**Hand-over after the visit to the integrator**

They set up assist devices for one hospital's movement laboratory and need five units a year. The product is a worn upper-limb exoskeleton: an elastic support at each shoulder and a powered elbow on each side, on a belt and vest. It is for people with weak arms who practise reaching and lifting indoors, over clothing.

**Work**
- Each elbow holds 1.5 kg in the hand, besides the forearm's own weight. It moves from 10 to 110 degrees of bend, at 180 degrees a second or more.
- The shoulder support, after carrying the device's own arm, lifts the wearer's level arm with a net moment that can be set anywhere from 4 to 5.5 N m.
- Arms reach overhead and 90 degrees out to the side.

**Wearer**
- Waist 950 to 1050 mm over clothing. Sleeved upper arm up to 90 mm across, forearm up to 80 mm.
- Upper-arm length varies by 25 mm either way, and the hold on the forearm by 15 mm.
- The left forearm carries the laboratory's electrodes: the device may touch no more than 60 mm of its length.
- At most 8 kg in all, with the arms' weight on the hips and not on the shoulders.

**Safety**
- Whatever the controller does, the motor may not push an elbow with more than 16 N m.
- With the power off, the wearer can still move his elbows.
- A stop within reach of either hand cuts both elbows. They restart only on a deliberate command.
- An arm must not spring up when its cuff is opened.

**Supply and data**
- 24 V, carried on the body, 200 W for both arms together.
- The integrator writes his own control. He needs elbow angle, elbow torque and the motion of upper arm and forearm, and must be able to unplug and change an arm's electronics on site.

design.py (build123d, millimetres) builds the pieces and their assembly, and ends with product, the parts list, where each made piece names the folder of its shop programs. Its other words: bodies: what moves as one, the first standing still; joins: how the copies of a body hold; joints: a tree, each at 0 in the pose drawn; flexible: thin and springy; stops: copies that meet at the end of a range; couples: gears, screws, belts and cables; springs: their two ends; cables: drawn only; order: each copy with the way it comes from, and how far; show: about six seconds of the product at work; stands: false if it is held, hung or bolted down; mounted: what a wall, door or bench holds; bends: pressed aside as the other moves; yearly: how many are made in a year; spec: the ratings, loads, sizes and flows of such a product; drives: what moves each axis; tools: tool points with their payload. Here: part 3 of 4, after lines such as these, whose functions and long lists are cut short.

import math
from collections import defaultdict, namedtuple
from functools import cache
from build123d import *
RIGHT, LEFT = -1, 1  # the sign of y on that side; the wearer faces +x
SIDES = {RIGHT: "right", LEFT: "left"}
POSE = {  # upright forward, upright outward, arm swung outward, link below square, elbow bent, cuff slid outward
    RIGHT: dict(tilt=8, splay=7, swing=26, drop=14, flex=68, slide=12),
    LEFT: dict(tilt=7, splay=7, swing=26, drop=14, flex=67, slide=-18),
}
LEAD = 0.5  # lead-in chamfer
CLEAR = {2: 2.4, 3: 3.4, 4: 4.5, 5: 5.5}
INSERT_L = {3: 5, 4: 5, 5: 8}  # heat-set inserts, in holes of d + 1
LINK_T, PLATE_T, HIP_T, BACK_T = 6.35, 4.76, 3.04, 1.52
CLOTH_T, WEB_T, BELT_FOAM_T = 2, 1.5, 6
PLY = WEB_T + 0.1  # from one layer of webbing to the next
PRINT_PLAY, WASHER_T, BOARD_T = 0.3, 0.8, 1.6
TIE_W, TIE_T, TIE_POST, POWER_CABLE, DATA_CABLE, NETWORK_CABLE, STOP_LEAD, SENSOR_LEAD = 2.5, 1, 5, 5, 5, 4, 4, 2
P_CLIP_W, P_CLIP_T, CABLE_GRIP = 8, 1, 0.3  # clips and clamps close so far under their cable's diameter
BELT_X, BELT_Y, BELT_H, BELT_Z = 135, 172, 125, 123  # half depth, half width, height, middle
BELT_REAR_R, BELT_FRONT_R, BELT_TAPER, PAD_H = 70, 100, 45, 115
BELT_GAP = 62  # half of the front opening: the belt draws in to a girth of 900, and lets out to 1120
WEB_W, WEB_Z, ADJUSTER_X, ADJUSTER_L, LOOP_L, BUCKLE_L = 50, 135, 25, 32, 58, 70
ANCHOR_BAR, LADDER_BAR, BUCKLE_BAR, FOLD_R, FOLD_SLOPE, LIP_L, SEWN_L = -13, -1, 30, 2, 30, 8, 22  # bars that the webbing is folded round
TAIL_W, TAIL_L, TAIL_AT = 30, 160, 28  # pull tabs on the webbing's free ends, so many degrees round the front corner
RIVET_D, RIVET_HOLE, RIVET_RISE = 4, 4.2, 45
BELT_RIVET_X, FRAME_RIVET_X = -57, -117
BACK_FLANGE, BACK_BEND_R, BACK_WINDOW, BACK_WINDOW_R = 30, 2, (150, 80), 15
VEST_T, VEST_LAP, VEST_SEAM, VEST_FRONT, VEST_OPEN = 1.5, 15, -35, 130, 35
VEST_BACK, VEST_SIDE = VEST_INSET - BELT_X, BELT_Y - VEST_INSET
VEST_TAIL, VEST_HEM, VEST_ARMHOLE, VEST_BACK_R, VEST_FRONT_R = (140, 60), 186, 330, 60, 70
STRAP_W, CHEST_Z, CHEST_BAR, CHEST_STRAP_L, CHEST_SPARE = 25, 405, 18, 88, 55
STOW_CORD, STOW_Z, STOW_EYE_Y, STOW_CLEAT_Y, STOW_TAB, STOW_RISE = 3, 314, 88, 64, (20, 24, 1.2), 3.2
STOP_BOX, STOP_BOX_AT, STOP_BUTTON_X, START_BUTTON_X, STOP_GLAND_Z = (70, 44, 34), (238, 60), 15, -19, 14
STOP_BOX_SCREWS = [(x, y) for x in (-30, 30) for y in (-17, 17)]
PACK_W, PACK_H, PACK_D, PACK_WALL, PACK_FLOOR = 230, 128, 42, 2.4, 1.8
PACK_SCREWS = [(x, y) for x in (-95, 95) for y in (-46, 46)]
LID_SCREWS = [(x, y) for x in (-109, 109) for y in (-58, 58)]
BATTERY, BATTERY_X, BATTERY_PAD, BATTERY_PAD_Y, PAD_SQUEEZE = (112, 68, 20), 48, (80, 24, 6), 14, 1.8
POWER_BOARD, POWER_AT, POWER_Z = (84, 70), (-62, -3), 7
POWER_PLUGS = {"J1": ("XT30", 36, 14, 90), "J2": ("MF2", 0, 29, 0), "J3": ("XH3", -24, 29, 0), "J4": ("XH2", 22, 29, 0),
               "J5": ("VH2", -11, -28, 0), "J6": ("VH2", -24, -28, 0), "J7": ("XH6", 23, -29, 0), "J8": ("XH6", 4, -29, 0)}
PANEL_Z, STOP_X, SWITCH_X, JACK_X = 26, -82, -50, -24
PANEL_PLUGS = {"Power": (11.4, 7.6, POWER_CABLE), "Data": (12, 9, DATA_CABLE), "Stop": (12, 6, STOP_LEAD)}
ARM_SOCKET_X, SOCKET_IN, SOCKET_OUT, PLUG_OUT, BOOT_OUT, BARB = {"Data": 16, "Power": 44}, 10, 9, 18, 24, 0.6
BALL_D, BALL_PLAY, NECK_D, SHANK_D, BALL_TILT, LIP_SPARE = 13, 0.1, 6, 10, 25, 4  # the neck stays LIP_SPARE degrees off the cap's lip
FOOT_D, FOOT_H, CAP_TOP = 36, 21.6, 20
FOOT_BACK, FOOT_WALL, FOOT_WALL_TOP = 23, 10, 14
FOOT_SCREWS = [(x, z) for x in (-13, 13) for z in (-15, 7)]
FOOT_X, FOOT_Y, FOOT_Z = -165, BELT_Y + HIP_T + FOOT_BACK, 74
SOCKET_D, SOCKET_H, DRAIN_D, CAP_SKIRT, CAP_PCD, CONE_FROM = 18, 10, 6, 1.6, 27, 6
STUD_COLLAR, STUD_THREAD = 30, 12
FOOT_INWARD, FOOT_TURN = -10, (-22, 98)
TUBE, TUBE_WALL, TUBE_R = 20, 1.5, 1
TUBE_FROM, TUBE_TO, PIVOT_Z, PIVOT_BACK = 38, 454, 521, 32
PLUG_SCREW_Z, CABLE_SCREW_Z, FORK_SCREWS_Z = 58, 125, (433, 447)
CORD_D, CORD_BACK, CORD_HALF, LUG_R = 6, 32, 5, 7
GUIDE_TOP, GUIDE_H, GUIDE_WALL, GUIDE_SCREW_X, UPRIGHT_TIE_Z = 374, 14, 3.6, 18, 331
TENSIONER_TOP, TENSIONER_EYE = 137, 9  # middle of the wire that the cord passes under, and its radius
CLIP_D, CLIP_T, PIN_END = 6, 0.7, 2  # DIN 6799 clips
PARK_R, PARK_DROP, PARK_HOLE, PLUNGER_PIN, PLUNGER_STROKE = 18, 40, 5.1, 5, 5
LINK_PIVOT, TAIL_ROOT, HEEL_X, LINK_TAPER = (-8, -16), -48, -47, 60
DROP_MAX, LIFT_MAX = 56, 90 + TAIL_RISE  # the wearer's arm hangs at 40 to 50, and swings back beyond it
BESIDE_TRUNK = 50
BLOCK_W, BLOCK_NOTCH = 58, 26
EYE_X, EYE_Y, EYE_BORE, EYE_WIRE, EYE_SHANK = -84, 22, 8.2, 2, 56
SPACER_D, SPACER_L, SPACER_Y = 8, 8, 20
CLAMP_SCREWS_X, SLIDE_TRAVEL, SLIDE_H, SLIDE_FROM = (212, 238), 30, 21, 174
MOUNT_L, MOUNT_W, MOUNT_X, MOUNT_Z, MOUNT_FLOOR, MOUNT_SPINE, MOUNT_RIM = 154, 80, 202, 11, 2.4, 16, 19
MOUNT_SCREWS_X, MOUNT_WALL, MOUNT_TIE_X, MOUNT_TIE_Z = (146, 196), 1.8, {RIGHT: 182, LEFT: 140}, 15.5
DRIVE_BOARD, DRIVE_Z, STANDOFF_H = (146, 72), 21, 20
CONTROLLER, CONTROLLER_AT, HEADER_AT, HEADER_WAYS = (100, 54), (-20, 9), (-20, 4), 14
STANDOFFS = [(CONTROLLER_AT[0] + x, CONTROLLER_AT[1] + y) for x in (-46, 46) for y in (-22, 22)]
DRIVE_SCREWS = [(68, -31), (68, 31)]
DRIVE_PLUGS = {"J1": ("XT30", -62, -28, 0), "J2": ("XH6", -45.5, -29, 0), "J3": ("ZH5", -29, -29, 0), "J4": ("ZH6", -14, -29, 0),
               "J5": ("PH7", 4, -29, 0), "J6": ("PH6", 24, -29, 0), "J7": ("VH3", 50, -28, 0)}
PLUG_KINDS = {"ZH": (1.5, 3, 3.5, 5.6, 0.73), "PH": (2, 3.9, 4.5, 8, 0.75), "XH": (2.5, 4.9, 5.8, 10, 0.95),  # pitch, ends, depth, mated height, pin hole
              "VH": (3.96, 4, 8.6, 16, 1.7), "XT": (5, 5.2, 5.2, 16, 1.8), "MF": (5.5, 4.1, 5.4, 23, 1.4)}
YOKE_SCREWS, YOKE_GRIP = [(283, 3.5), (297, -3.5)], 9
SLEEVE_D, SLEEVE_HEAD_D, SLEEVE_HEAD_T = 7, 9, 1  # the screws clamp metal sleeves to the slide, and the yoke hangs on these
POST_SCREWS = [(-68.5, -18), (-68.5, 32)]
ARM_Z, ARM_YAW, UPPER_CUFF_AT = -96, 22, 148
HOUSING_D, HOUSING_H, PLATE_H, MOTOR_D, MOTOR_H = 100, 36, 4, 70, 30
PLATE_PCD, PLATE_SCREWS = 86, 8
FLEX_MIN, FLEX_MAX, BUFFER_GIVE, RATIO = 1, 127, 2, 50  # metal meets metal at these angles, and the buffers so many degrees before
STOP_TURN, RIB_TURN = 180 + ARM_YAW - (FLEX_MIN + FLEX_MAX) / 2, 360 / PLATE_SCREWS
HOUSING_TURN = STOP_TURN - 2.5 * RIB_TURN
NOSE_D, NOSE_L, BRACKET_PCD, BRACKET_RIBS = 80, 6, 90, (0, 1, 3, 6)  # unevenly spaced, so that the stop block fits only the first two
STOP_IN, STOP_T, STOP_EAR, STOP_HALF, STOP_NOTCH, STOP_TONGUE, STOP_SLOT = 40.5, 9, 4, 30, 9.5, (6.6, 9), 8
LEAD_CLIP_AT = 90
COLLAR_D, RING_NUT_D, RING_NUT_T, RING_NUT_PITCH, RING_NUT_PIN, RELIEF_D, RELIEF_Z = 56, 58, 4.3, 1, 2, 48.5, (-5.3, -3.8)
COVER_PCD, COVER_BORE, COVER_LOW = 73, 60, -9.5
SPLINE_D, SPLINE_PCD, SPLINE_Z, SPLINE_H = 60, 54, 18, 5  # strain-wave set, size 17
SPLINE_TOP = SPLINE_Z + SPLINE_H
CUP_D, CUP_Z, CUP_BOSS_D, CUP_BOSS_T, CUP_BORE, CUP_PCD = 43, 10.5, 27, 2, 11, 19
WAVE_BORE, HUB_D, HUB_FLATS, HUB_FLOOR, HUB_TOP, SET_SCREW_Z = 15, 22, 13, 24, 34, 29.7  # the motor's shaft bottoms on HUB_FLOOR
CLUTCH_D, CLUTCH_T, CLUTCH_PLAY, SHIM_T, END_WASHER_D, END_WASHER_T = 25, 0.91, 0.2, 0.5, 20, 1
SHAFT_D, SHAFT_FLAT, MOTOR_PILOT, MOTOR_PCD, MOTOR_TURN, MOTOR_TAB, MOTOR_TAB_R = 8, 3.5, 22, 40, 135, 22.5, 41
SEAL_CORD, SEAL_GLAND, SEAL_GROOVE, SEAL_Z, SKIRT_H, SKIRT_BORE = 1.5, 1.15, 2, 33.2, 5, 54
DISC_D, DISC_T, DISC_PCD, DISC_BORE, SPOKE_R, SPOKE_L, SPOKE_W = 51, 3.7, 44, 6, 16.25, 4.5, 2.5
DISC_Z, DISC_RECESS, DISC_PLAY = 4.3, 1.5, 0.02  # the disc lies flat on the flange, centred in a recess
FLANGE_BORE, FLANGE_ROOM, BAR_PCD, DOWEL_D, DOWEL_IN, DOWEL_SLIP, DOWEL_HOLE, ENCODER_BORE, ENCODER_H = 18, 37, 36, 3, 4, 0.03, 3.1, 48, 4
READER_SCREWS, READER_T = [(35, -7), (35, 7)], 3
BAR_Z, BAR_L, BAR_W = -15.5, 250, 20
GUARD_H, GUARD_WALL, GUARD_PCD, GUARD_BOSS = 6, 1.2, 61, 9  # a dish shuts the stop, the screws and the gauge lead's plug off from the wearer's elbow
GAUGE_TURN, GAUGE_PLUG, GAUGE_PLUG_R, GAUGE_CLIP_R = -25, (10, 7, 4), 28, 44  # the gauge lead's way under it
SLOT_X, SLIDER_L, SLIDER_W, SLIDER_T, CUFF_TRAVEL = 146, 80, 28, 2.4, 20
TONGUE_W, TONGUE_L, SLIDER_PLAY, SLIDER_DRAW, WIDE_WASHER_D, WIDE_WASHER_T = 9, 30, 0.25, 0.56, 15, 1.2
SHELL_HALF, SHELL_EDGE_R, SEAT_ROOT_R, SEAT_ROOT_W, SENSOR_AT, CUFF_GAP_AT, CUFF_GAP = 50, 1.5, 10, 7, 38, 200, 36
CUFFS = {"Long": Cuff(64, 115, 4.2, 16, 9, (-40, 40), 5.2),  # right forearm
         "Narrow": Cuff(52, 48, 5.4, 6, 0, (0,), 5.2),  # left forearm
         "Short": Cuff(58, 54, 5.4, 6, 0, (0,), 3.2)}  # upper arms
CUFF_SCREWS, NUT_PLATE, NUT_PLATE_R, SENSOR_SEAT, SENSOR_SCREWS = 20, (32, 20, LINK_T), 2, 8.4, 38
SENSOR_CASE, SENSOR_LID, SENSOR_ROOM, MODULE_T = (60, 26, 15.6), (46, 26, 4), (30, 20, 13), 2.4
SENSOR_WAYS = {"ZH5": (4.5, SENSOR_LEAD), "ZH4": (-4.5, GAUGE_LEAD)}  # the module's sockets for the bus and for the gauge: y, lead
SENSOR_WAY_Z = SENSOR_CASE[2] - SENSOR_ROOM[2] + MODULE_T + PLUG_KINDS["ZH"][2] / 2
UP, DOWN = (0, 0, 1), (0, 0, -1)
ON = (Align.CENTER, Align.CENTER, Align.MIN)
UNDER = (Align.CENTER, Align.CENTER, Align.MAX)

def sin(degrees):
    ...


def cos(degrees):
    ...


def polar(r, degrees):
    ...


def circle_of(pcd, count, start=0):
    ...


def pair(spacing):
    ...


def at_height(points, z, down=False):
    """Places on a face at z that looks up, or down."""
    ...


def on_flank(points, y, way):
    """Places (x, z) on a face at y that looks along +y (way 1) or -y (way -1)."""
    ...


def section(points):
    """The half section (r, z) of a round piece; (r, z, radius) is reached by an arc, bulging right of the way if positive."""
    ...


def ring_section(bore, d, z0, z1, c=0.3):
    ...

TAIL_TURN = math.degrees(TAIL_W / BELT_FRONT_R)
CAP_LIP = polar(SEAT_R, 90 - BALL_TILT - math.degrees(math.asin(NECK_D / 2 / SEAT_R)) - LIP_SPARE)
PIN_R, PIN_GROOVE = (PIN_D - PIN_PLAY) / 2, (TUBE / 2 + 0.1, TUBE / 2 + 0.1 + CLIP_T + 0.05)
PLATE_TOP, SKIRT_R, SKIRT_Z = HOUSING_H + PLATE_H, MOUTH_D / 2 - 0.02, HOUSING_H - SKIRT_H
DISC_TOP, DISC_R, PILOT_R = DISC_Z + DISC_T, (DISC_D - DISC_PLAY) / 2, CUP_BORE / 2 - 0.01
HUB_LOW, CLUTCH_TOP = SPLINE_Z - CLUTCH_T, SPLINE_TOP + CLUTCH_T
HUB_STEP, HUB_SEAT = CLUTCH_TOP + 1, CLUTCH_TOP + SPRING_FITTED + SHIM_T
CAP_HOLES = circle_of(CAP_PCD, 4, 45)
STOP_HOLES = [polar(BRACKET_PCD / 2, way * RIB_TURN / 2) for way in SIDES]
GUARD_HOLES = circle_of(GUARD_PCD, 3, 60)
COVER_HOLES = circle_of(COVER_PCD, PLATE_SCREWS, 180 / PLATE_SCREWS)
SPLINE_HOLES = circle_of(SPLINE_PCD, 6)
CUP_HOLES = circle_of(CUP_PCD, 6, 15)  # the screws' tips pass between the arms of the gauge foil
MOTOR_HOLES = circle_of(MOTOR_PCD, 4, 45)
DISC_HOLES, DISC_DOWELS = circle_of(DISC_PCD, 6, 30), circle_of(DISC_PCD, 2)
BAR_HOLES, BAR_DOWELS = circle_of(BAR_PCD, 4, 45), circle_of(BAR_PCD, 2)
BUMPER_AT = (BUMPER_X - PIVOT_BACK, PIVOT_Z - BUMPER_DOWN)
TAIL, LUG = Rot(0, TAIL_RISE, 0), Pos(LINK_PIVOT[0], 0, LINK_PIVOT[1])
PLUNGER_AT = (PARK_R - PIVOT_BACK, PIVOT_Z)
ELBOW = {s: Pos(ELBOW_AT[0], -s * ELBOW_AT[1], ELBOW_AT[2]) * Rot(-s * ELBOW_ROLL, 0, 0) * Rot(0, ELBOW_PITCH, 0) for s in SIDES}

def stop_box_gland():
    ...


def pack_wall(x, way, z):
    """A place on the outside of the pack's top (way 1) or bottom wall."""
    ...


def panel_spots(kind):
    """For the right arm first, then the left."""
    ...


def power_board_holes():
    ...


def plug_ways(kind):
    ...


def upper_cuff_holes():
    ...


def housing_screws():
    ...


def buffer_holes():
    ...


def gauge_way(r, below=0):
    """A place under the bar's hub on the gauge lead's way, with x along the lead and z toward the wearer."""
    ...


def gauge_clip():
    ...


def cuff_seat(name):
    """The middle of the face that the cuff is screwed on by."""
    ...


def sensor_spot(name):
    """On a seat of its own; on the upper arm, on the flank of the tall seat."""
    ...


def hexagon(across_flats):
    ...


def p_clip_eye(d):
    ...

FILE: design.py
def make_stop_button():
    with BuildPart() as button:
        revolve(section([(0, -26), (7, -26), (7, -12), (8, -12), (8, 0), (11, 0), (11, 5), (7, 5), (7, 9), (14, 9), (14, 14), (0, 19, 25)]), Axis.Z)
    return button.part


def make_main_switch():
    with BuildPart() as switch:
        Box(21, 15, 2, align=ON)
        Box(19, 12.7, 11, align=UNDER)
        Box(7.8, 4.8, 17.1, align=UNDER)
        with BuildSketch(Plane.XZ):
            Polygon((-8.3, 2), (8.3, 2), (8.3, 5), (-8.3, 3), align=None)
        extrude(amount=5, both=True)
    return switch.part


def make_charge_jack():
    with BuildPart() as jack:
        revolve(section([(0, -13), (3.25, -13), (3.25, -8), (4, -8), (4, 0), (5, 0), (5, 2), (2.8, 2), (2.8, -7), (0, -7)]), Axis.Z)
    return jack.part


def plug_size(kind):
    pitch, ends, depth, height, _ = PLUG_KINDS[kind[:2]]
    return pitch * (plug_ways(kind) - 1) + ends, depth, height


@cache
def make_plug(kind):
    """A keyed board socket with its plug in it."""
    width, depth, height = plug_size(kind)
    with BuildPart() as plug:
        Box(width, depth, 0.65 * height, align=ON)
        Box(width - 1.6, depth - 1.6, height, align=ON)
        with Locations((0, depth / 2 - 0.8, 0)):
            Box(2, 1.6, 0.9 * height, align=ON)
    return plug.part


@cache
def make_ball_stud():
    r, neck, shank = BALL_D / 2, NECK_D / 2, SHANK_D / 2
    with BuildPart() as stud:
        revolve(section([(0, -r), (r, 0, r), (neck, math.sqrt(r * r - neck * neck), r), (neck, 9), (shank, 11.5), (shank, STUD_COLLAR), (4, STUD_COLLAR),
                         (4, STUD_COLLAR + STUD_THREAD - 0.8), (3.2, STUD_COLLAR + STUD_THREAD), (0, STUD_COLLAR + STUD_THREAD)]), Axis.Z)
        with Locations(*[(0, y, STUD_COLLAR) for y in (-shank, shank)]):
            Box(SHANK_D, 2, 5, align=UNDER, mode=Mode.SUBTRACT)
    return stud.part


@cache
def make_tensioner():
    """Eye-and-stud turnbuckle with its lock nuts."""
    with BuildPart() as tensioner:
        with BuildSketch(Plane.XZ):
            with Locations((0, TUBE_FROM + 43)):
                SlotOverall(64, 17, rotation=90)
                SlotOverall(48, 9, rotation=90, mode=Mode.SUBTRACT)
        extrude(amount=4, both=True)
        for z0, z1 in ((STUD_COLLAR, TUBE_FROM + 33), (TUBE_FROM + 53, TENSIONER_TOP - 2 * TENSIONER_EYE + 1)):
            with Locations((0, 0, z0)):
                Cylinder(2.5, z1 - z0, align=ON)
        for z in (TUBE_FROM, TUBE_FROM + 8):
            with BuildSketch(Plane.XY.offset(z)):
                add(hexagon(8))
            extrude(amount=3.5)
        with Locations(Pos(0, 0, TENSIONER_TOP - TENSIONER_EYE) * Rot(90, 0, 0)):
            Torus(TENSIONER_EYE, 2)
    return tensioner.part


@cache
def make_cord_bight():
    """The doubled cord's middle, from the guide down round the tensioner's eye."""
    with BuildPart() as cord:
        with BuildLine(Plane.YZ):
            down = Line((-CORD_HALF, GUIDE_TOP), (-CORD_HALF, TENSIONER_TOP))
            turn = TangentArc(down @ 1, (CORD_HALF, TENSIONER_TOP), tangent=down % 1)
            Line(turn @ 1, (CORD_HALF, GUIDE_TOP))
        with BuildSketch(Plane.XY.offset(GUIDE_TOP)):
            with Locations((0, -CORD_HALF)):
                Circle(CORD_D / 2)
        sweep()
        with BuildSketch(Plane.XY.offset(TENSIONER_TOP + 6)):  # a crimp closes the loop
            SlotOverall(2 * CORD_HALF + CORD_D + 2, CORD_D + 2, rotation=90)
        extrude(amount=10)
    return cord.part


@cache
def make_cord_end(length):
    """From the guide up to a ferrule, and its wire eye on the rocker block's spacer."""
    r, ferrule, eye, shank = CORD_D / 2, length - EYE_SHANK, (EYE_BORE + EYE_WIRE) / 2, EYE_WIRE / 2 - 0.1
    with BuildPart() as cord:
        revolve(section([(0, 0), (r, 0), (r, ferrule - 12), (4.5, ferrule - 10), (4.5, ferrule - 3), (shank, ferrule), (shank, length - eye), (0, length - eye)]), Axis.Z)
        with Locations(Pos(0, 0, length - (EYE_BORE - SPACER_D) / 2) * Rot(90, 0, 0)):
            Torus(eye, EYE_WIRE / 2)
    return cord.part


@cache
def make_standoff():
    with BuildPart() as standoff:
        extrude(hexagon(5.5), STANDOFF_H, dir=UP)
        Cylinder(1.5, 6, align=UNDER)
        with Locations((0, 0, STANDOFF_H)):
            Hole(1.5, 7)
    return standoff.part


@cache
def make_controller():
    with BuildPart() as board:
        with BuildSketch():
            with Locations(CONTROLLER_AT):
                RectangleRounded(*CONTROLLER, 2)
            with Locations(*STANDOFFS):
                Circle(1.6, mode=Mode.SUBTRACT)
        extrude(amount=BOARD_T)
        for x, y, size in ((-36, 0, (14, 14, 1.6)), (-36, 22, (7, 7, 1.2)), (-22, -10, (10, 4, 3)), (-54, -8, (6, 6, 3.5))):
            with Locations((x, y, BOARD_T)):
                Box(*size, align=ON)
    return board.part


@cache
def make_controller_socket():
    with BuildPart() as socket:
        with Locations((-60, 9, BOARD_T)):
            Box(22, 17, 14, align=ON)
        with Locations((-66, 9, BOARD_T + 2)):
            Box(14, 12, 10, align=ON, mode=Mode.SUBTRACT)
    return socket.part


@cache
def make_signal_module():
    with BuildPart() as module:
        with Locations(*[(2, y, BOARD_T) for y in (0, 26)]):
            Box(38, 2.5, 8.5, align=ON)
        with Locations((8, 13, BOARD_T + 8.5)):
            Box(58, 28, BOARD_T, align=ON)
            Box(30, 18, 5, align=ON)
    return module.part


@cache
def make_board_header():
    with BuildPart() as header:
        Box(2.54 * HEADER_WAYS, 5.1, STANDOFF_H, align=ON)
    return header.part


@cache
def make_sensor_module():
    with BuildPart() as module:
        Box(SENSOR_ROOM[0] - 2, SENSOR_ROOM[1] - 2, MODULE_T, align=ON)
        with Locations((7, 0, 0)):
            Box(6, 6, 3.6, align=ON)
    return module.part


@cache
def make_motor_stator():
    """Base, bearing tube and twelve laminated teeth; the mounting face is z = 0."""
    with BuildPart() as stator:
        revolve(section([(8, -3.5), (MOTOR_PILOT / 2 - LEAD, -3.5), (MOTOR_PILOT / 2, -3), (MOTOR_PILOT / 2, 0), (MOTOR_D / 2, 0), (MOTOR_D / 2, 6.5),
                         (10, 6.5), (10, 12), (16, 12), (16, 22), (10, 22), (10, 25), (8, 25)]), Axis.Z)
        with BuildSketch(Plane.XY.offset(12)):
            with PolarLocations(22, 12):
                Rectangle(13, 4)
            with PolarLocations(28.2, 12):
                Rectangle(1.6, 11)
        extrude(amount=10)
        with BuildSketch(Plane.XY.offset(1.5)):  # tabs for the phase and Hall plugs
            with PolarLocations(MOTOR_TAB_R - 2, 2, -MOTOR_TAB, 4 * MOTOR_TAB):
                RectangleRounded(16, 20, 2)
        extrude(amount=2.5)
        with Locations(*circle_of(MOTOR_PCD, 4)):
            Cylinder(2, 5.5, align=ON, mode=Mode.SUBTRACT)
    return stator.part


@cache
def make_motor_winding():
    with BuildPart() as winding:
        with Locations(Pos(0, 0, 17)):
            with PolarLocations(22, 12):
                Box(10, 8, 15)
                Box(10, 4, 10, mode=Mode.SUBTRACT)
        revolve(ring_section(32, 38, 8, 10), Axis.Z)
    return winding.part


@cache
def make_motor_rotor():
    """A steel cup with fourteen magnets."""
    r = MOTOR_D / 2 - 1
    with BuildPart() as rotor:
        revolve(section([(SHAFT_D / 2, 25.5), (7, 25.5), (7, 27.5), (r - 2, 27.5), (r - 2, 7.5), (r, 7.5), (r, MOTOR_H - 2), (r - 2, MOTOR_H, 2), (SHAFT_D / 2, MOTOR_H)]), Axis.Z)
        with BuildSketch(Plane.XY.offset(11)):
            with PolarLocations(r - 3, 14):
                Rectangle(2.4, 11)
        extrude(amount=12)
    return rotor.part


@cache
def make_motor_shaft():
    with BuildPart() as shaft:
        revolve(ring_section(0, SHAFT_D - 0.01, HUB_FLOOR - PLATE_TOP, MOTOR_H + 1, LEAD), Axis.Z)
        with Locations((SHAFT_FLAT + 1, 0, HUB_TOP + 1 - PLATE_TOP)):
            Box(2, SHAFT_D, 20, align=UNDER, mode=Mode.SUBTRACT)
    return shaft.part


@cache
def make_circular_spline():
    with BuildPart() as spline:
        revolve(ring_section(CUP_D + 0.1, SPLINE_D - 0.01, SPLINE_Z, SPLINE_TOP), Axis.Z)
        with Locations(*at_height(SPLINE_HOLES, SPLINE_TOP)):
            Hole(CLEAR[3] / 2)
    return spline.part


@cache
def make_flexspline():
    r, boss = CUP_D / 2, CUP_BOSS_D / 2
    with BuildPart() as cup:
        revolve(section([(CUP_BORE / 2 + 0.3, CUP_Z), (r - 1, CUP_Z), (r, CUP_Z + 1), (r, SPLINE_TOP), (r - 0.5, SPLINE_TOP), (r - 0.5, CUP_Z + 1.2),
                         (r - 1.2, CUP_Z + 0.5), (boss, CUP_Z + 0.5), (boss, CUP_Z + CUP_BOSS_T), (CUP_BORE / 2, CUP_Z + CUP_BOSS_T), (CUP_BORE / 2, CUP_Z + 0.3)]), Axis.Z)
        with Locations(*at_height(CUP_HOLES, CUP_Z)):
            Hole(CLEAR[3] / 2)
    return cup.part


@cache
def make_wave_generator():
    with BuildPart() as wave:
        revolve(ring_section(WAVE_BORE, CUP_D - 1.06, SPLINE_Z, SPLINE_TOP), Axis.Z)
    return wave.part


@cache
def make_gauge_bridge():
    with BuildPart() as foil:
        with BuildSketch(Plane.XY.offset(DISC_Z)):
            Circle(7)
            with PolarLocations(SPOKE_R / 2, 4):
                Rectangle(SPOKE_R + 3, SPOKE_W - 1)
        extrude(amount=-0.3)
    return foil.part


@cache
def make_encoder_reader():
    with BuildPart() as reader:
        with BuildSketch(Plane.XY.offset(COVER_LOW)):
            with Locations((34, 0)):
                RectangleRounded(12, 20, 1.5)
            Circle(NOSE_D / 2, mode=Mode.INTERSECT)
            Circle(COLLAR_D / 2 + 0.4, mode=Mode.SUBTRACT)
            with Locations(*READER_SCREWS):
                Circle(1.1, mode=Mode.SUBTRACT)
        extrude(amount=-READER_T)
        with Locations((34, 0, COVER_LOW)):
            Box(11.2, 7, ENCODER_H, align=UNDER)
    return reader.part


# ---------------------------------------------------------------- where each piece goes, and in which order

PLACES, BODIES = defaultdict(list), defaultdict(list, harness=[])
ORDER, JOINS, JOINTS, STOPS, COUPLES, SPRINGS, BENDS, DRIVES, TOOLS = [], [], [], [], [], [], [], [], []
FRAMES = {}


def point(frame, *xyz):
    return [round(v, 3) for v in (frame * Pos(*xyz)).position]


def heading(frame, *xyz):
    return [round(v, 5) for v in ((frame * Pos(*xyz)).position - frame.position).normalized()]


def spot(origin, x_dir, z_dir):
    return Plane(origin=origin, x_dir=x_dir, z_dir=z_dir).location


def join(how, copies, *hosts):
    JOINS.extend([copy, host, how] for copy in copies for host in hosts)

class Bench:
    """A sub-assembly in its own frame: notes the place, the body and the step of each copy that is put on it."""

    def __init__(self, name, body, frame=Location()):
        self.name, self.body, self.frame, self.steps = name, body, frame, [] if name else ORDER

    def copies(self, piece, spots=(Location(),), body=None):
        first = len(PLACES[piece]) + 1
        PLACES[piece] += [self.frame * p for p in spots]
        names = [f"{piece}-{first + k}" for k in range(len(spots))]
        BODIES[body or self.body].extend(names)
        return names

    def step(self, names, way, travel=40, **more):
        if way:
            more.update({"from": heading(self.frame, *way), "travel": travel})
        self.steps.append({"put": list(names), **more})
        return names

    def put(self, piece, spots=(Location(),), way=None, travel=40, body=None, **more):
        return self.step(self.copies(piece, spots, body), way, travel, **more)

    def drive(self, piece, spots, travel=25, body=None):
        """Fasteners, which come in along their own axis."""
        return self.put(piece, spots, tuple(Plane(spots[0]).z_dir), travel, body)

    def inserts(self, d, spots, host):
        # Knurled, and melted in with a hot iron rather than pressed cold
        join("press", self.drive(f"Insert M{d}", spots, INSERT_L[d] + 2), *host)

    def through_wall(self, piece, nut, spots):
        self.drive(piece, spots, 35)
        self.drive(nut, [p * Pos(0, 0, -PACK_WALL) * Rot(180, 0, 0) for p in spots], 30)

    def take(self, other, way, travel=60, **more):
        ORDER.append({"group": other.name, "steps": other.steps})
        self.step(["@" + other.name], way, travel, **more)


def moved(frame, spots):
    return [frame * p for p in spots]


def plug_spot(frame, plug):
    kind, x, y, turn = plug
    return frame * Pos(x, y, BOARD_T) * Rot(0, 0, turn)


def solder_plugs(bench, frame, plugs, board):
    # A socket and its plug are drawn as one: the socket is soldered, and the plug pulls out
    for plug in plugs.values():
        join("solder", bench.put("Plug " + plug[0], [plug_spot(frame, plug)], UP, 20), *board)


PACK = spot((-BELT_X - BACK_T, 0, BELT_Z), (0, -1, 0), (-1, 0, 0))
POWER = Pos(*POWER_AT, POWER_Z)
FRONT = spot((VEST_FRONT, 0, 0), UP, (-1, 0, 0))
STATION = FRONT * Pos(*STOP_BOX_AT) * Rot(180, 0, 0)
DRIVE = Pos(MOUNT_X, 0, DRIVE_Z)
FRAMES["harness"] = Location()


def build_pack():
    pack = Bench("pack", "harness", PACK)
    case = pack.put("Pack case")
    pack.inserts(4, at_height(PACK_SCREWS, 0, down=True), case)
    pack.inserts(3, at_height(LID_SCREWS, PACK_D), case)
    pack.inserts(3, at_height(power_board_holes(), POWER_Z), case)
    for kind in PANEL_PLUGS:
        join("snap", pack.drive(f"{kind} socket", panel_spots(kind)), *case)
    pack.through_wall("Charge jack", "Jack nut", [pack_wall(JACK_X, 1, PANEL_Z)])
    join("snap", pack.drive("Main switch", [pack_wall(SWITCH_X, 1, PANEL_Z) * Rot(0, 0, 90)]), *case)
    power = Bench("power board", "harness", PACK)
    solder_plugs(power, POWER, POWER_PLUGS, power.put("Power board", [POWER]))
    pack.take(power, UP)
    pack.drive("Button screw M3x6", at_height(power_board_holes(), POWER_Z + BOARD_T))
    battery = pack.put("Battery", [Pos(BATTERY_X, 0, PACK_FLOOR)], UP, 50)
    join("glue", pack.put("Battery pad", [Pos(BATTERY_X, BATTERY_PAD_Y, PACK_FLOOR + BATTERY[2])], UP), *battery)
    pack.put("Pack lid", [Pos(0, 0, PACK_D)], UP)
    pack.drive("Button screw M3x6", at_height(LID_SCREWS, PACK_D + PACK_FLOOR))
    return pack


def build_stop_box():
    station = Bench("stop box", "harness", STATION)
    station.inserts(3, at_height(STOP_BOX_SCREWS, 0, down=True), station.put("Stop box"))
    station.through_wall("Cable gland", "Gland nut", [stop_box_gland()])
    station.through_wall("Stop button", "Stop button nut", [Pos(STOP_BUTTON_X, 0, STOP_BOX[2])])
    station.through_wall("Start button", "Start button nut", [Pos(START_BUTTON_X, 0, STOP_BOX[2])])
    return station


def foot_place(s):
    return Pos(FOOT_X, s * FOOT_Y, FOOT_Z) * Rot(0, 0, 180 * (s == LEFT))


def round_corner(s, turn, out, way):
    """A place on the belt's front corner, so far outside it, that heads forward (way 1) or back."""
    normal = Vector(sin(turn), s * cos(turn))
    centre = Vector(BELT_X - BELT_FRONT_R, s * (BELT_Y - BELT_FRONT_R), WEB_Z)
    return spot(centre + normal * (BELT_FRONT_R + out), (way * cos(turn), -way * s * sin(turn), 0), -normal)


def build_harness(main):
    main.put("Back plate", [spot((BACK_FLANGE - BELT_X - BACK_T, -BELT_Y, BELT_Z), (-1, 0, 0), (0, 1, 0))])
    rivets = lambda x, y, way: on_flank([(x, BELT_Z + z) for z in (-RIVET_RISE, RIVET_RISE)], y, way)
    for s, side in SIDES.items():
        main.put("Hip plate", [Pos(0, s * BELT_Y + HIP_T * (s == LEFT), 0) * Plane.XZ.location], (0, s, 0))
        main.drive("Frame rivet", rivets(FRAME_RIVET_X, s * (BELT_Y + HIP_T), s))
        foot = Bench(f"{side} foot piece", "harness", foot_place(s))
        piece = foot.put("Foot piece")
        foot.inserts(4, on_flank(FOOT_SCREWS, FOOT_BACK, 1), piece)
        foot.put("Ball socket", way=UP)
        main.take(foot, (0, s, 0))
        main.drive("Button screw M4x8", on_flank([(FOOT_X + x, FOOT_Z + z) for x, z in FOOT_SCREWS], s * BELT_Y, -s))

    sewn = Bench("belt", "harness")
    waist = lambda inset: [spot((BELT_X - inset, BELT_GAP, BELT_Z), (0, 1, 0), (-1, 0, 0))]
    belt = sewn.put("Belt", waist(0))
    sewn.step([sewn.copies(half, [spot((BELT_X, 0, WEB_Z), (0, 1, 0), (1, 0, 0))])[0] for half in ("Buckle socket", "Buckle plug")], (1, 0, 0))
    for s in SIDES:  # each half of the buckle is captive in the sewn end of its webbing
        hip = spot((ADJUSTER_X, s * BELT_Y, WEB_Z), (1, 0, 0), (0, s, 0))
        adjuster = sewn.put("Belt adjuster", [hip], (0, s, 0))
        loop = sewn.put("Adjuster loop", [hip * Pos(ANCHOR_BAR - LOOP_L, 0, 0)], in_place="threaded")
        web = sewn.put("Belt webbing", [round_corner(s, TAIL_AT + TAIL_TURN, PLY + WEB_T, -1)], in_place="threaded")
        tail = round_corner(s, TAIL_AT, PLY + 2 * WEB_T, 1)
        join("sew", sewn.put("Strap tail", [Pos(0, 0, (WEB_W - TAIL_L) / 2) * tail], tuple(-Plane(tail).z_dir)), *web)
        join("sew", loop, *belt, *adjuster)
    main.take(sewn, (1, 0, 0), 120)
    for s in SIDES:
        main.drive("Washer M4", rivets(BELT_RIVET_X, s * (BELT_Y - CLOTH_T), -s))
        main.drive("Belt rivet", rivets(BELT_RIVET_X, s * (BELT_Y + HIP_T), s))
    main.take(build_pack(), (-1, 0, 0))
    main.drive("Washer M4", moved(PACK, at_height(PACK_SCREWS, -BACK_T - CLOTH_T, down=True)))
    main.drive("Button screw M4x10", moved(PACK, at_height(PACK_SCREWS, -BACK_T - CLOTH_T - WASHER_T, down=True)))
    # Pad and lining are bent into the belt by hand, and glued
    pad = main.put("Belt pad", waist(CLOTH_T), in_place="wound")
    lining = main.put("Belt lining", waist(CLOTH_T + BELT_FOAM_T), in_place="wound")
    join("glue", belt + lining, *pad)

    vest = Bench("vest", "harness")
    back, straps = vest.put("Vest back", [spot((VEST_BACK, 0, 0), UP, (1, 0, 0))]), []
    fronts = [vest.put(f"{side.title()} vest front", [FRONT], (1, 0, 0), 60)[0] for side in SIDES.values()]
    buckle = vest.put("Chest buckle", [spot((VEST_FRONT, 0, CHEST_Z), (0, 1, 0), (1, 0, 0))], (1, 0, 0))
    for s, front in zip(SIDES, fronts):
        straps += vest.put("Chest strap", [spot((VEST_FRONT, s * (CHEST_BAR + CHEST_STRAP_L), CHEST_Z), (0, -s, 0), (1, 0, 0))], in_place="threaded")
        join("sew", [front], *back, straps[-1])
    join("tie", straps, *buckle)
    join("sew", vest.drive("Stow eye", [spot((VEST_BACK, s * STOW_EYE_Y, STOW_Z), (0, 1, 0), (-1, 0, 0)) for s in SIDES]), *back)
    for s, front in zip(SIDES, fronts):
        join("sew", vest.drive("Stow cleat", [spot((VEST_FRONT, s * STOW_CLEAT_Y, STOW_Z), (0, 1, 0), (1, 0, 0))]), front)
    vest.take(build_stop_box(), (1, 0, 0))
    inside = FRONT * Pos(*STOP_BOX_AT, VEST_T)
    vest.drive("Stop box lid", [inside])
    vest.drive("Countersunk screw M3x10", moved(inside, at_height(STOP_BOX_SCREWS, PACK_WALL)))
    main.take(vest, UP, 80)
    join("sew", back, *lining)


def build_cuff(s, limb, name, body, frame):
    size = CUFFS[name]
    cuff = Bench(f"{SIDES[s]} {limb} cuff", body, frame * Rot(0, 0, 180 * (s == LEFT)) * cuff_seat(name).inverse())
    round_arm = lambda r, a, x=0, way=1: spot((x, r * sin(a), r * cos(a)), (0, way * cos(a), -way * sin(a)), (0, -sin(a), -cos(a)))
    seat = sensor_spot(name) * Rot(0, 0, 180 * (s == LEFT))
    shell = cuff.put(f"{name} shell")
    cuff.inserts(3, moved(seat, at_height(pair(SENSOR_SCREWS), 0)), shell)
    cuff.put("Nut plate", [cuff_seat(name) * Pos(0, 0, -size.roof - NUT_PLATE[2])], DOWN if name == "Long" else (1, 0, 0), 50)
    out = tuple(Plane(seat).z_dir)
    case = cuff.put("Sensor case", [seat], out)
    module = cuff.put("Sensor module", [seat * Pos(0, 0, SENSOR_CASE[2] - SENSOR_ROOM[2])], out)
    join("glue", module, *case)
    for kind, (y, _) in SENSOR_WAYS.items():
        join("solder", cuff.put("Plug " + kind, [seat * spot((0, y, SENSOR_WAY_Z), (0, -1, 0), (-1, 0, 0))], out), *module)
    cuff.put("Sensor lid", [seat * Pos(0, 0, SENSOR_CASE[2])], out)
    cuff.drive("Button screw M3x25", moved(seat, at_height(pair(SENSOR_SCREWS), SENSOR_CASE[2] + SENSOR_LID[2])))
    wrap = cuff.put(f"{name} wrap", [round_arm(size.r, CUFF_GAP_AT + CUFF_GAP / 2)], (1, 0, 0), 130)
    join("glue", wrap, *shell)
    join("glue", cuff.put(f"{name} pad", [round_arm(size.r - CLOTH_T, CUFF_GAP_AT + CUFF_GAP / 2)], (1, 0, 0), 130), *wrap)
    # The straps are back-to-back hook-and-loop tape; they go round arm and shell together, so that the glue carries no load.
    join("sew", cuff.put(f"{name} strap", [round_arm(size.r + WEB_T, 178, x, -1) for x in size.straps], in_place="threaded"), *wrap)
    FRAMES[cuff.name + " sensor"] = cuff.frame * seat
    return cuff


def build_elbow(s, elbow, forearm):
    """The drive, from the output flange up to the motor, then its bracket, yoke and forearm."""
    side = SIDES[s]
    fixed, turning, rotor_body, cuff_body = (f"{side} {part}" for part in ("elbow unit", "forearm", "rotor", "cuff"))
    flex = Rot(0, 0, -s * (POSE[s]["flex"] - ARM_YAW + HOUSING_TURN))  # the forearm, seen from the housing
    clocked = Rot(0, 0, -s * MOTOR_TURN)

    output = Bench(f"{side} output", turning, forearm)
    flange = output.put("Output flange")
    join("press", output.put("Dowel 3x8", at_height(DISC_DOWELS, DISC_Z - DOWEL_IN), UP), *flange)
    join("press", output.put("Dowel 3x8", at_height(BAR_DOWELS, BAR_Z + DOWEL_IN, down=True), DOWN), *flange)
    output.step(output.copies("Output bearing inner ring") + output.copies("Output bearing outer ring", body=fixed), DOWN)
    output.put("Ring nut", way=DOWN)
    join("glue", output.put("Encoder ring", way=DOWN), *flange)
    sensor = Bench(f"{side} torque sensor", turning, forearm)
    join("glue", sensor.put("Torque disc"), *sensor.put("Gauge bridge", way=DOWN))
    output.take(sensor, UP)
    output.drive("Button screw M3x10", at_height(DISC_HOLES, DISC_TOP))

    drive = Bench(f"{side} drive", fixed, elbow * Rot(0, 0, s * HOUSING_TURN))
    ribs = Rot(0, 0, s * (STOP_TURN - HOUSING_TURN) - RIB_TURN / 2)
    drive.put("Elbow housing", [ribs])
    drive.take(output, DOWN)
    reader = Rot(0, 0, 180)
    drive.put("Bearing cap", [reader], DOWN)
    drive.drive("Cap screw M3x10", at_height(COVER_HOLES, COVER_LOW, down=True))
    drive.put("Encoder reader", [reader], DOWN)
    drive.drive("Cap screw M2x6", moved(reader, at_height(READER_SCREWS, COVER_LOW - READER_T, down=True)))
    cup = drive.put("Flexspline", [flex], UP, body=turning)
    drive.drive("Cap screw M3x8", moved(flex, at_height(CUP_HOLES, CUP_Z + CUP_BOSS_T)), body=turning)
    drive.put("Circular spline", [ribs], UP)
    drive.drive("Cap screw M3x12", moved(ribs, at_height(SPLINE_HOLES, SPLINE_TOP)))

    head = Bench(f"{side} motor", fixed, drive.frame)
    head.put("Motor plate")
    head.put("Plate seal", [Pos(0, 0, SEAL_Z)], DOWN, 10)
    head.put("Motor seal", [Pos(0, 0, PLATE_TOP - SEAL_GLAND / 2)], UP)
    motor = clocked * Pos(0, 0, PLATE_TOP)
    stator, rotor = head.copies("Motor stator", [motor]), head.copies("Motor rotor", [motor], rotor_body)
    head.step(stator + rotor + head.copies("Motor shaft", [motor], rotor_body) + head.copies("Motor winding", [motor])
              + head.copies("Motor bearing", [motor * Pos(0, 0, z) for z in (-3, 20)]), UP)
    head.drive("Cap screw M4x8", at_height(MOTOR_HOLES, HOUSING_H, down=True))
    for kind, turn in (("VH3", s * MOTOR_TAB), ("PH6", -s * MOTOR_TAB)):
        tab = motor * Rot(0, 0, turn) * Pos(MOTOR_TAB_R, 0, 4) * Rot(0, 0, -90)
        join("solder", head.put("Plug " + kind, [tab], UP), *stator)
        FRAMES[f"{side} motor {kind}"] = head.frame * tab
    wave = Bench(f"{side} wave generator", rotor_body, drive.frame * clocked)
    wave.put("Input hub")
    wave.put("Clutch shim", [Pos(0, 0, HUB_SEAT - SHIM_T)], DOWN)
    wave.put("Wave spring", [Pos(0, 0, CLUTCH_TOP)], DOWN)
    wave.put("Clutch washer", [Pos(0, 0, SPLINE_TOP)], DOWN)
    generator = wave.put("Wave generator", way=DOWN)
    wave.put("Clutch washer", [Pos(0, 0, HUB_LOW)], DOWN)
    wave.drive("End washer", at_height([(0, 0)], HUB_LOW, down=True))
    wave.drive("Button screw M4x6", at_height([(0, 0)], HUB_LOW - END_WASHER_T, down=True))
    head.take(wave, DOWN)
    outward, below = Vector(heading(wave.frame, 1, 0, 0)), Vector(heading(wave.frame, *DOWN))  # it comes up inside the plate's skirt, and its key passes under
    head.put("Set screw M4x8", [clocked * Pos(SHAFT_FLAT + 8, 0, SET_SCREW_Z) * Rot(0, 90, 0)], body=rotor_body, path=[list(outward * 10), list(below * 2), list(outward * 45)])
    drive.take(head, UP)
    screws = [Rot(0, 0, -s * (LEAD_CLIP_AT + 360 * k / PLATE_SCREWS)) * Pos(PLATE_PCD / 2, 0, PLATE_TOP) for k in range(PLATE_SCREWS)]
    drive.drive("Countersunk screw M3x10", screws[1:])
    drive.drive("Lead clip", screws[:1])  # keeps the forearm's lead off the rotor
    drive.drive("Button screw M3x10", [screws[0] * Pos(0, 0, P_CLIP_T)])
    FRAMES[f"{side} lead clip"] = drive.frame * screws[0]
    FRAMES[f"{side} reader"] = drive.frame * reader

    unit = Bench(f"{side} elbow", fixed, elbow)
    mirrored = lambda points: [(x, -s * y) for x, y in points]
    turned_over = Location() if s == RIGHT else Pos(0, 0, -PLATE_T) * Rot(180, 0, 0)
    unit.put("Elbow bracket", [turned_over])
    unit.take(drive, UP)
    stop = Rot(0, 0, s * STOP_TURN) * at_height([(0, 0)], -PLATE_T, down=True)[0]
    unit.drive("Cap screw M5x16", at_height(mirrored(housing_screws()[2:]), -PLATE_T, down=True))
    block = unit.drive("Stop block", [stop])
    unit.drive("Cap screw M5x20", moved(stop, at_height(STOP_HOLES, STOP_EAR)))
    unit.take(build_cuff(s, "upper", "Short", fixed, elbow * Rot(0, 0, s * ARM_YAW) * Pos(-UPPER_CUFF_AT, 0, -PLATE_T)), DOWN)
    unit.drive("Cap screw M4x14", at_height(mirrored(upper_cuff_holes()), 0))
    yoke = Bench(f"{side} yoke", fixed, elbow * ELBOW[s].inverse())
    printed = yoke.put(f"{side.title()} yoke")
    yoke.inserts(5, moved(ELBOW[s], at_height(mirrored(POST_SCREWS), 0, down=True)), printed)
    sleeves = on_flank(YOKE_SCREWS, s * (1.5 * LINK_T + YOKE_GRIP), s)
    join("press", yoke.drive("Yoke sleeve", sleeves), *printed)  # melted in like the inserts
    slide = yoke.put("Length slide", [Pos(0, s * LINK_T, 0)], UP)
    yoke.drive("Cap screw M4x16", [p * Pos(0, 0, SLEEVE_HEAD_T) for p in sleeves])
    unit.take(yoke, UP)
    unit.drive("Button screw M5x12", at_height(mirrored(POST_SCREWS), -PLATE_T, down=True))

    arm = Bench(f"{side} forearm", turning, forearm)
    bar = arm.put("Forearm bar", [Pos(0, 0, BAR_Z)])
    buffers = arm.put("Buffer", at_height(mirrored(buffer_holes()), BAR_Z), DOWN, 12)
    join("snap", buffers, *bar)
    join("snap", arm.put("Grommet", [Pos(0, 0, BAR_Z)], DOWN, 12), *bar)
    floor = Pos(SLOT_X + POSE[s]["slide"], 0, BAR_Z - PLATE_T)
    slider = arm.put("Cuff slider", [floor * Pos(0, 0, SLIDER_DRAW)], UP, body=cuff_body)
    arm.take(build_cuff(s, "forearm", "Long" if s == RIGHT else "Narrow", cuff_body, forearm * floor), DOWN)
    arm.drive("Wide washer", moved(floor, at_height(pair(CUFF_SCREWS), PLATE_T + SLIDER_T)), body=cuff_body)
    arm.drive("Button screw M4x20", moved(floor, at_height(pair(CUFF_SCREWS), PLATE_T + SLIDER_T + WIDE_WASHER_T)), body=cuff_body)
    unit.put("Flange seal", [Pos(0, 0, BAR_Z + SEAL_GLAND / 2)], DOWN, body=turning)
    unit.take(arm, DOWN)
    hub = elbow.inverse() * forearm
    unit.drive("Button screw M4x12", moved(hub, at_height(BAR_HOLES, BAR_Z - PLATE_T, down=True)), body=turning)
    join("glue", unit.drive("Gauge plug", [hub * gauge_way(GAUGE_PLUG_R)], body=turning), *bar)
    unit.drive("Gauge clip", [hub * gauge_clip()], body=turning)
    unit.drive("Button screw M3x6", [hub * gauge_clip() * Pos(0, 0, P_CLIP_T)], body=turning)
    unit.put("Elbow guard", [hub * Pos(0, 0, BAR_Z - PLATE_T)], DOWN, 15, turning)
    unit.drive("Countersunk screw M3x10", moved(hub, at_height(GUARD_HOLES, BAR_Z - PLATE_T - GUARD_H, down=True)), body=turning)

    axis, ends = dict(type="hinge", on=fixed, at=point(elbow, 0, 0, 0), axis=heading(elbow, 0, 0, -s)), (FLEX_MIN - POSE[s]["flex"], FLEX_MAX - POSE[s]["flex"])
    travel = (-CUFF_TRAVEL - POSE[s]["slide"], CUFF_TRAVEL - POSE[s]["slide"])
    JOINTS.extend([dict(axis, name=f"{side} elbow", moves=turning, range=ends), dict(axis, name=f"{side} rotor", moves=rotor_body),
                   dict(name=f"{side} cuff", type="slide", on=turning, moves=cuff_body, at=point(forearm * floor, 0, 0, 0), axis=heading(forearm, 1, 0, 0),
                        range=travel, holds_by=slider + bar)])
    STOPS.extend([dict(joint=f"{side} elbow", at=end, between=bar + block) for end in ends]
                 + [dict(joint=f"{side} cuff", at=end, between=slider + bar) for end in travel])
    BENDS.extend([buffer, *block] for buffer in buffers)
    COUPLES.append(dict(follows=f"{side} rotor", drive=f"{side} elbow", ratio=-RATIO, between=generator + cup, unit=True))
    # 0.25 N m x 50 at 70 per cent; the peak is the drive board's 5.9 A trip, at which it brakes with 17 to 24; 2950 rpm at the battery's 22.2 V, over 50
    DRIVES.append(dict(joint=f"{side} elbow", by=stator + rotor, rated=8.7, peak=12, speed=350, brake=False))
    TOOLS.append(dict(on=bar[0], at=point(forearm, BAR_L, 0, BAR_Z), payload_kg=1.5))
    return unit, slide


def build_link(s, frame):
    side = SIDES[s]
    link = Bench(f"{side} link", f"{side} link", frame)
    bar = link.put("Upper link")
    for way in SIDES:
        join("press", link.drive("Shoulder bush", on_flank([LINK_PIVOT], way * LINK_T / 2, way)), *bar)
    mount = link.put("Board mount", [Pos(MOUNT_X, 0, 0)], UP)
    link.inserts(3, moved(DRIVE, at_height(STANDOFFS + DRIVE_SCREWS, 0)), mount)
    link.drive("Cap screw M3x10", at_height([(x, 0) for x in MOUNT_SCREWS_X], MOUNT_SPINE))
    join("tie", link.put("Mount tie", [Pos(MOUNT_TIE_X[s], s * MOUNT_W / 2, MOUNT_TIE_Z) * Rot(0, 0, 180 * (s == RIGHT))], in_place="tied"), *mount)
    drive = Bench(f"{side} drive board", link.body, frame)
    board = drive.put("Drive board", [DRIVE])
    solder_plugs(drive, DRIVE, DRIVE_PLUGS, board)
    join("solder", drive.put("Board header", [DRIVE * Pos(*HEADER_AT, BOARD_T)], UP), *board)
    link.take(drive, UP)
    link.drive("Button screw M3x6", moved(DRIVE, at_height(DRIVE_SCREWS, BOARD_T)))
    link.drive("Standoff", moved(DRIVE, at_height(STANDOFFS, BOARD_T)))
    upper = DRIVE * Pos(0, 0, BOARD_T + STANDOFF_H)
    controller = link.step([name for piece in ("Controller", "Controller socket", "Signal module") for name in link.copies(piece, [upper])], UP)
    join("solder", controller[1:], controller[0])  # as sold; the module sits in soldered headers
    clip = upper * Pos(*STANDOFFS[0], BOARD_T) * Rot(0, 0, -100)
    link.drive("Board clip", [clip])  # takes the data cable's pull off its plug
    link.drive("Button screw M3x6", [clip * Pos(0, 0, P_CLIP_T), *moved(upper, at_height(STANDOFFS[1:], BOARD_T))])
    FRAMES[f"{side} board clip"] = frame * clip
    return link, bar


def build_arm(main, s):
    side, pose = SIDES[s], POSE[s]
    upright = Pos(FOOT_X, s * FOOT_Y, FOOT_Z) * Rot(0, pose["tilt"], 0) * Rot(-s * pose["splay"], 0, 0) * Rot(0, 0, s * pose["swing"])
    lever = upright * Pos(-PIVOT_BACK, 0, PIVOT_Z) * Rot(0, pose["drop"], 0) * LUG.inverse()
    elbow = lever * ELBOW[s]
    forearm = elbow * Rot(0, 0, -s * (pose["flex"] - ARM_YAW))
    FRAMES.update({f"{side} upright": upright, f"{side} link": lever, f"{side} elbow unit": elbow, f"{side} forearm": forearm, f"{side} cuff": forearm})

    post = Bench(f"{side} upright", f"{side} upright", upright)
    tube = post.put("Upright")
    turned_over = Location() if s == RIGHT else Pos(0, 0, 2 * GUIDE_TOP - GUIDE_H) * Rot(180, 0, 0)
    guide = post.put("Cord guide", [turned_over], UP, 130)
    join("clamp", guide, *tube)
    post.inserts(3, on_flank([(GUIDE_SCREW_X, GUIDE_TOP - GUIDE_H / 2)], -7 * s, -s), guide)
    post.drive("Cap screw M3x14", on_flank([(GUIDE_SCREW_X, GUIDE_TOP - GUIDE_H / 2)], 7 * s, s))
    post.put("Foot plug", way=DOWN)
    fork = post.put("Shoulder fork", way=UP)
    for way in SIDES:
        post.drive("Button screw M4x8", on_flank([(0, z) for z in (PLUG_SCREW_Z, *FORK_SCREWS_Z)], way * TUBE / 2, way))
    bumper = post.put("Bumper", on_flank([BUMPER_AT], 0, 1), UP, 60)
    join("press", post.drive("Bumper pin", on_flank([BUMPER_AT], -TUBE / 2, 1), 30), *fork)
    cheek = on_flank([PLUNGER_AT], s * TUBE / 2, s)
    plunger = post.step(post.copies("Plunger body", cheek) + post.copies("Plunger knob", cheek, f"{side} plunger"), (0, s, 0), 20)
    clip = spot((-TUBE / 2, 0, CABLE_SCREW_Z), (0, s, 0), (-1, 0, 0))
    post.drive("Button screw M4x25", moved(clip, at_height([(0, 0)], -TUBE, down=True)), 30)
    post.drive("Cable clip", [clip])
    post.drive("Nut M4", [clip * Pos(0, 0, P_CLIP_T)])
    FRAMES[f"{side} cable clip"] = upright * clip
    tensioner = post.put("Tensioner", [Pos(-CORD_BACK, 0, 0)], UP, 15)
    join("tie", post.put("Upright tie", [Pos(0, 0, UPRIGHT_TIE_Z) * Rot(0, 0, 180 * (s == RIGHT))], in_place="tied"), *tube)

    stud = main.put("Ball stud", [upright], UP, body=post.body)
    along = Vector(heading(upright, 0, 0, 1))
    cap = Bench(f"{side} socket cap", "harness", foot_place(s))
    cup = cap.put("Socket cap")
    cap.inserts(3, at_height(CAP_HOLES, -CAP_SKIRT, down=True), cup)
    main.take(cap, None, path=[[0, 0, 2], list(along * 8 - Vector(0, 0, CAP_LIP[1] + 2)), list(along * (STUD_COLLAR + STUD_THREAD))])
    main.drive("Button screw M3x25", moved(foot_place(s), at_height(CAP_HOLES, -FOOT_H, down=True)))
    main.take(post, heading(upright, 0, 0, 1), 20)
    link, bar = build_link(s, lever)
    main.take(link, heading(lever, 0, 0, 1))
    pivot = upright * on_flank([(-PIVOT_BACK, PIVOT_Z)], 0, s)[0]
    main.drive("Shoulder pin", [pivot], 40, post.body)
    for z in (PIN_GROOVE[0], -PIN_GROOVE[0] - CLIP_T):
        main.put("Pin clip", [pivot * Pos(0, 0, z)], heading(upright, -1, 0, 0), 15, post.body)
    unit, slide = build_elbow(s, elbow, forearm)
    main.take(unit, heading(lever, 0, 0, -1), 40)
    clamps = [(x, 0) for x in CLAMP_SCREWS_X]
    main.drive("Washer M4", moved(lever, on_flank(clamps, s * 1.5 * LINK_T, s)), 10, link.body)
    screws = main.drive("Cap screw M4x14", moved(lever, on_flank(clamps, s * (1.5 * LINK_T + WASHER_T), s)), body=link.body)

    rocker = Bench("", link.body, lever * TAIL * Pos(0, -s * PRINT_PLAY / 2, 0))  # against the link's outer flank
    rocker.put("Rocker block", way=UP)
    rocker.put("Eye spacer", [place for way in SIDES for place in on_flank([(EYE_X, 0)], way * (SPACER_Y + PRINT_PLAY / 2), way)], DOWN, 60)
    cords = Bench("", post.body)
    strands = cords.copies("Cord bight", [upright * Pos(-CORD_BACK, 0, 0)])
    join("linked", strands, *tensioner)
    for way in SIDES:
        low, high = Vector(point(upright, -CORD_BACK, way * CORD_HALF, GUIDE_TOP)), Vector(point(lever * TAIL, EYE_X, way * EYE_Y, 0))
        strands += cords.copies("Cord end", [spot(low, Plane(upright).y_dir.cross(high - low), high - low)])
        SPRINGS.append({"copy": strands[-1], "from": [post.body, list(low)], "to": [link.body, list(high)]})
    cords.step(strands, None, in_place="threaded")  # with the arm raised, each spacer is put through its eye before it goes into the block
    rocker.drive("Cap screw M5x65", on_flank([(EYE_X, 0)], -s * BLOCK_W / 2, -s), 70)
    rocker.drive("Lock nut M5", on_flank([(EYE_X, 0)], s * BLOCK_W / 2, s), 12)

    swing, beside = (pose["drop"] - DROP_MAX, pose["drop"] + LIFT_MAX), {f"{side} foot.turn": BESIDE_TRUNK}
    ahead, across = (round(math.degrees(math.acos(cos(BALL_TILT) / cos(pose[other]))), 1) for other in ("splay", "tilt"))
    forward, back, outward = s * (ahead - pose["tilt"]), -s * (ahead + pose["tilt"]), s * (across - pose["splay"])  # where the stud meets the cup
    cone = dict(tilt=sorted((back, forward)), lean=sorted((s * FOOT_INWARD, outward)), turn=FOOT_TURN)
    JOINTS[-3:-3] = [
        dict(name=f"{side} foot", type="ball", on="harness", moves=post.body, at=point(upright, 0, 0, 0), axis=[0, 0, s], range=cone, holds_by="load"),
        dict(name=f"{side} shoulder", type="hinge", on=post.body, moves=link.body, at=point(lever * LUG, 0, 0, 0), axis=heading(lever, 0, -1, 0), range=swing,
             after=beside, holds_by="hand"),
        dict(name=f"{side} length", type="slide", on=link.body, moves=unit.body, at=point(lever, CLAMP_SCREWS_X[0], 0, 0), axis=heading(lever, 1, 0, 0),
             range=(-SLIDE_TRAVEL, SLIDE_TRAVEL), holds_by=slide + bar),
        dict(name=f"{side} parking", type="slide", on=post.body, moves=f"{side} plunger", at=point(upright * cheek[0], 0, 0, 0), axis=heading(upright, 0, -s, 0),
             range=(0, PLUNGER_STROKE), after={**beside, f"{side} shoulder": pose["drop"] - PARK_DROP}, holds_by=plunger)]
    STOPS.append(dict(joint=f"{side} parking", at=PLUNGER_STROKE, between=plunger))
    STOPS.extend(dict(joint=f"{side} foot.{move}", at=end, between=stud + cup) for move, end in (("tilt", back), ("tilt", forward), ("lean", outward)))
    STOPS.extend([dict(joint=f"{side} shoulder", at=end, between=bar + bumper) for end in swing]
                 + [dict(joint=f"{side} length", at=end, between=[*slide, screw]) for end, screw in zip((SLIDE_TRAVEL, -SLIDE_TRAVEL), screws)])


workshop = Bench("", "harness")
build_harness(workshop)
for arm_side in SIDES:
    build_arm(workshop, arm_side)
for lead_kind in PANEL_PLUGS:
    for lead_plug in workshop.drive(f"{lead_kind} plug", moved(PACK, panel_spots(lead_kind)), 12):
        join("snap", [lead_plug], lead_plug.replace("plug", "socket"))
CORD_RUN = math.dist(SPRINGS[0]["from"][1], SPRINGS[0]["to"][1])


# ---------------------------------------------------------------- cables

CABLES = []
WHITE_LEAD, GREY_LEAD, BLUE_LEAD, RED_LEAD, BLACK_LEAD = (f"{colour} plastic" for colour in ("#eeeeea", "#b4b0b6", "#3d5a96", "#c02020", "#161616"))


def via(body, *points, frame=None, s=1):
    """Stations of a cable on one body: x, y, z, with a direction after them where it matters; s mirrors y."""
    frame = frame or FRAMES[body]
    return [(body, Vector(point(frame, x, s * y, z)), Vector(heading(frame, way[0], s * way[1], way[2])) if way else None) for x, y, z, *way in points]


def plug_top(body, frame, kind, way):
    return via(body, (0, 0, plug_size(kind)[2], *way), frame=frame)


def lay(d, finish, stations, cores=1, flat_on=None, pitch=None):
    """One cable, or several cores side by side, square to flat_on."""
    ways = [way or ((c - b).normalized() + (b - a).normalized()).normalized()
            for (_, a, _), (_, b, way), (_, c, _) in zip(stations[:1] + stations, stations, stations[1:] + stations[-1:])]
    across = [way.cross(Vector(flat_on)).normalized() if flat_on else Vector() for way in ways]
    for k in range(cores):
        shift = (k - (cores - 1) / 2) * (pitch or d)
        CABLES.append({"d": d, "finish": finish if isinstance(finish, str) else finish[k],
                       "through": [[body, [round(v, 2) for v in at + side * shift], [round(v, 3) for v in way]]
                                   for (body, at, _), way, side in zip(stations, ways, across)]})


def tie_on(*stations):
    """Black ties, each two turns round the cable last laid, at these of its stations."""
    r = (CABLES[-1]["d"] + TIE_T) / 2
    turns = [(*polar(r, a), a / 300, -sin(a), cos(a), 0) for a in range(0, 721, 60)]
    for body, at, way in [CABLES[-1]["through"][k] for k in stations]:
        lay(TIE_T, BLACK_LEAD, via(body, *turns, frame=Plane(origin=at, z_dir=way).location))


def in_pack(*points):
    return via("harness", *points, frame=PACK)


def power_plug(reference, way=DOWN):
    return plug_top("harness", PACK * plug_spot(POWER, POWER_PLUGS[reference]), POWER_PLUGS[reference][0], way)

def wire_pack():
    both = (RED_LEAD, BLACK_LEAD)
    lay(2.2, both, in_pack((2, -8, PACK_FLOOR + BATTERY[2], -0.3, 0.2, 1), (-11, 2, 34)) + power_plug("J1", (0.2, 0.3, -1)), 2, heading(PACK, 0, 1, 0.1), 2.6)
    lay(2.2, RED_LEAD, in_pack((SWITCH_X, 46.9, PANEL_Z + 1, 0, -0.7, 0.7), (-56, 33, 39)) + power_plug("J2", (-0.2, -0.2, -1)), 2, heading(PACK, -0.3, -0.4, 1), 2.4)
    hem = VEST_HEM + 12  # the stop box's three-core lead runs round the vest's hem
    lay(STOP_LEAD, BLACK_LEAD, via("harness", (0, 0, -8, *UP), (0, 0, 22, *UP), frame=STATION * stop_box_gland())
        + via("harness", (128, 140, 246), (80, 168, 212), (20, 168, hem), (-64, 167, hem), (-112, 150, 212), (-142, 116, 234), (-160, 88, 230))
        + into_pack("Stop", 0, BOOT_OUT))
    lay(3, BLACK_LEAD, into_pack("Stop", 0, -SOCKET_IN) + in_pack((-84, 39, 27)) + power_plug("J3", (0, -0.5, -1)))
    core = lambda x, rise: (x, 8 - STOP_BOX[1] / 2, STOP_GLAND_Z + rise, 0, 1, 0)
    stop = lambda y, z, way: (STOP_BUTTON_X - 6.3, y, z, way, 0, 0)
    start = lambda y: (START_BUTTON_X + 4.6, y, 18, -1, 0, 0)
    for ends in ((core(1, -0.6), stop(-3, 10, 1)), (core(0, 1), stop(3, 10, 1)), (stop(3, 11.4, -1), start(2)), (core(-1, -0.6), start(-2))):
        lay(1.2, RED_LEAD, via("harness", *ends, frame=STATION))
    lay(1.4, both, in_pack((JACK_X, 51, PANEL_Z, 0, -1, 0), (-33, 35, 28)) + power_plug("J4", (-0.1, -0.2, -1)), 2, heading(PACK, 0, 1, -1), 2.5)


def into_pack(kind, k, z):
    """Where a lead ends in its plug's boot, or where the tail from its socket to the power board starts."""
    return via("harness", (0, 0, z, *DOWN), frame=PACK * panel_spots(kind)[k])


def through_clip(body, frame, d, way):
    x, _, z = p_clip_eye(d)
    return via(body, *[(x, way * y, z, 0, way, 0) for y, _ in pair(P_CLIP_W)], frame=FRAMES[frame])
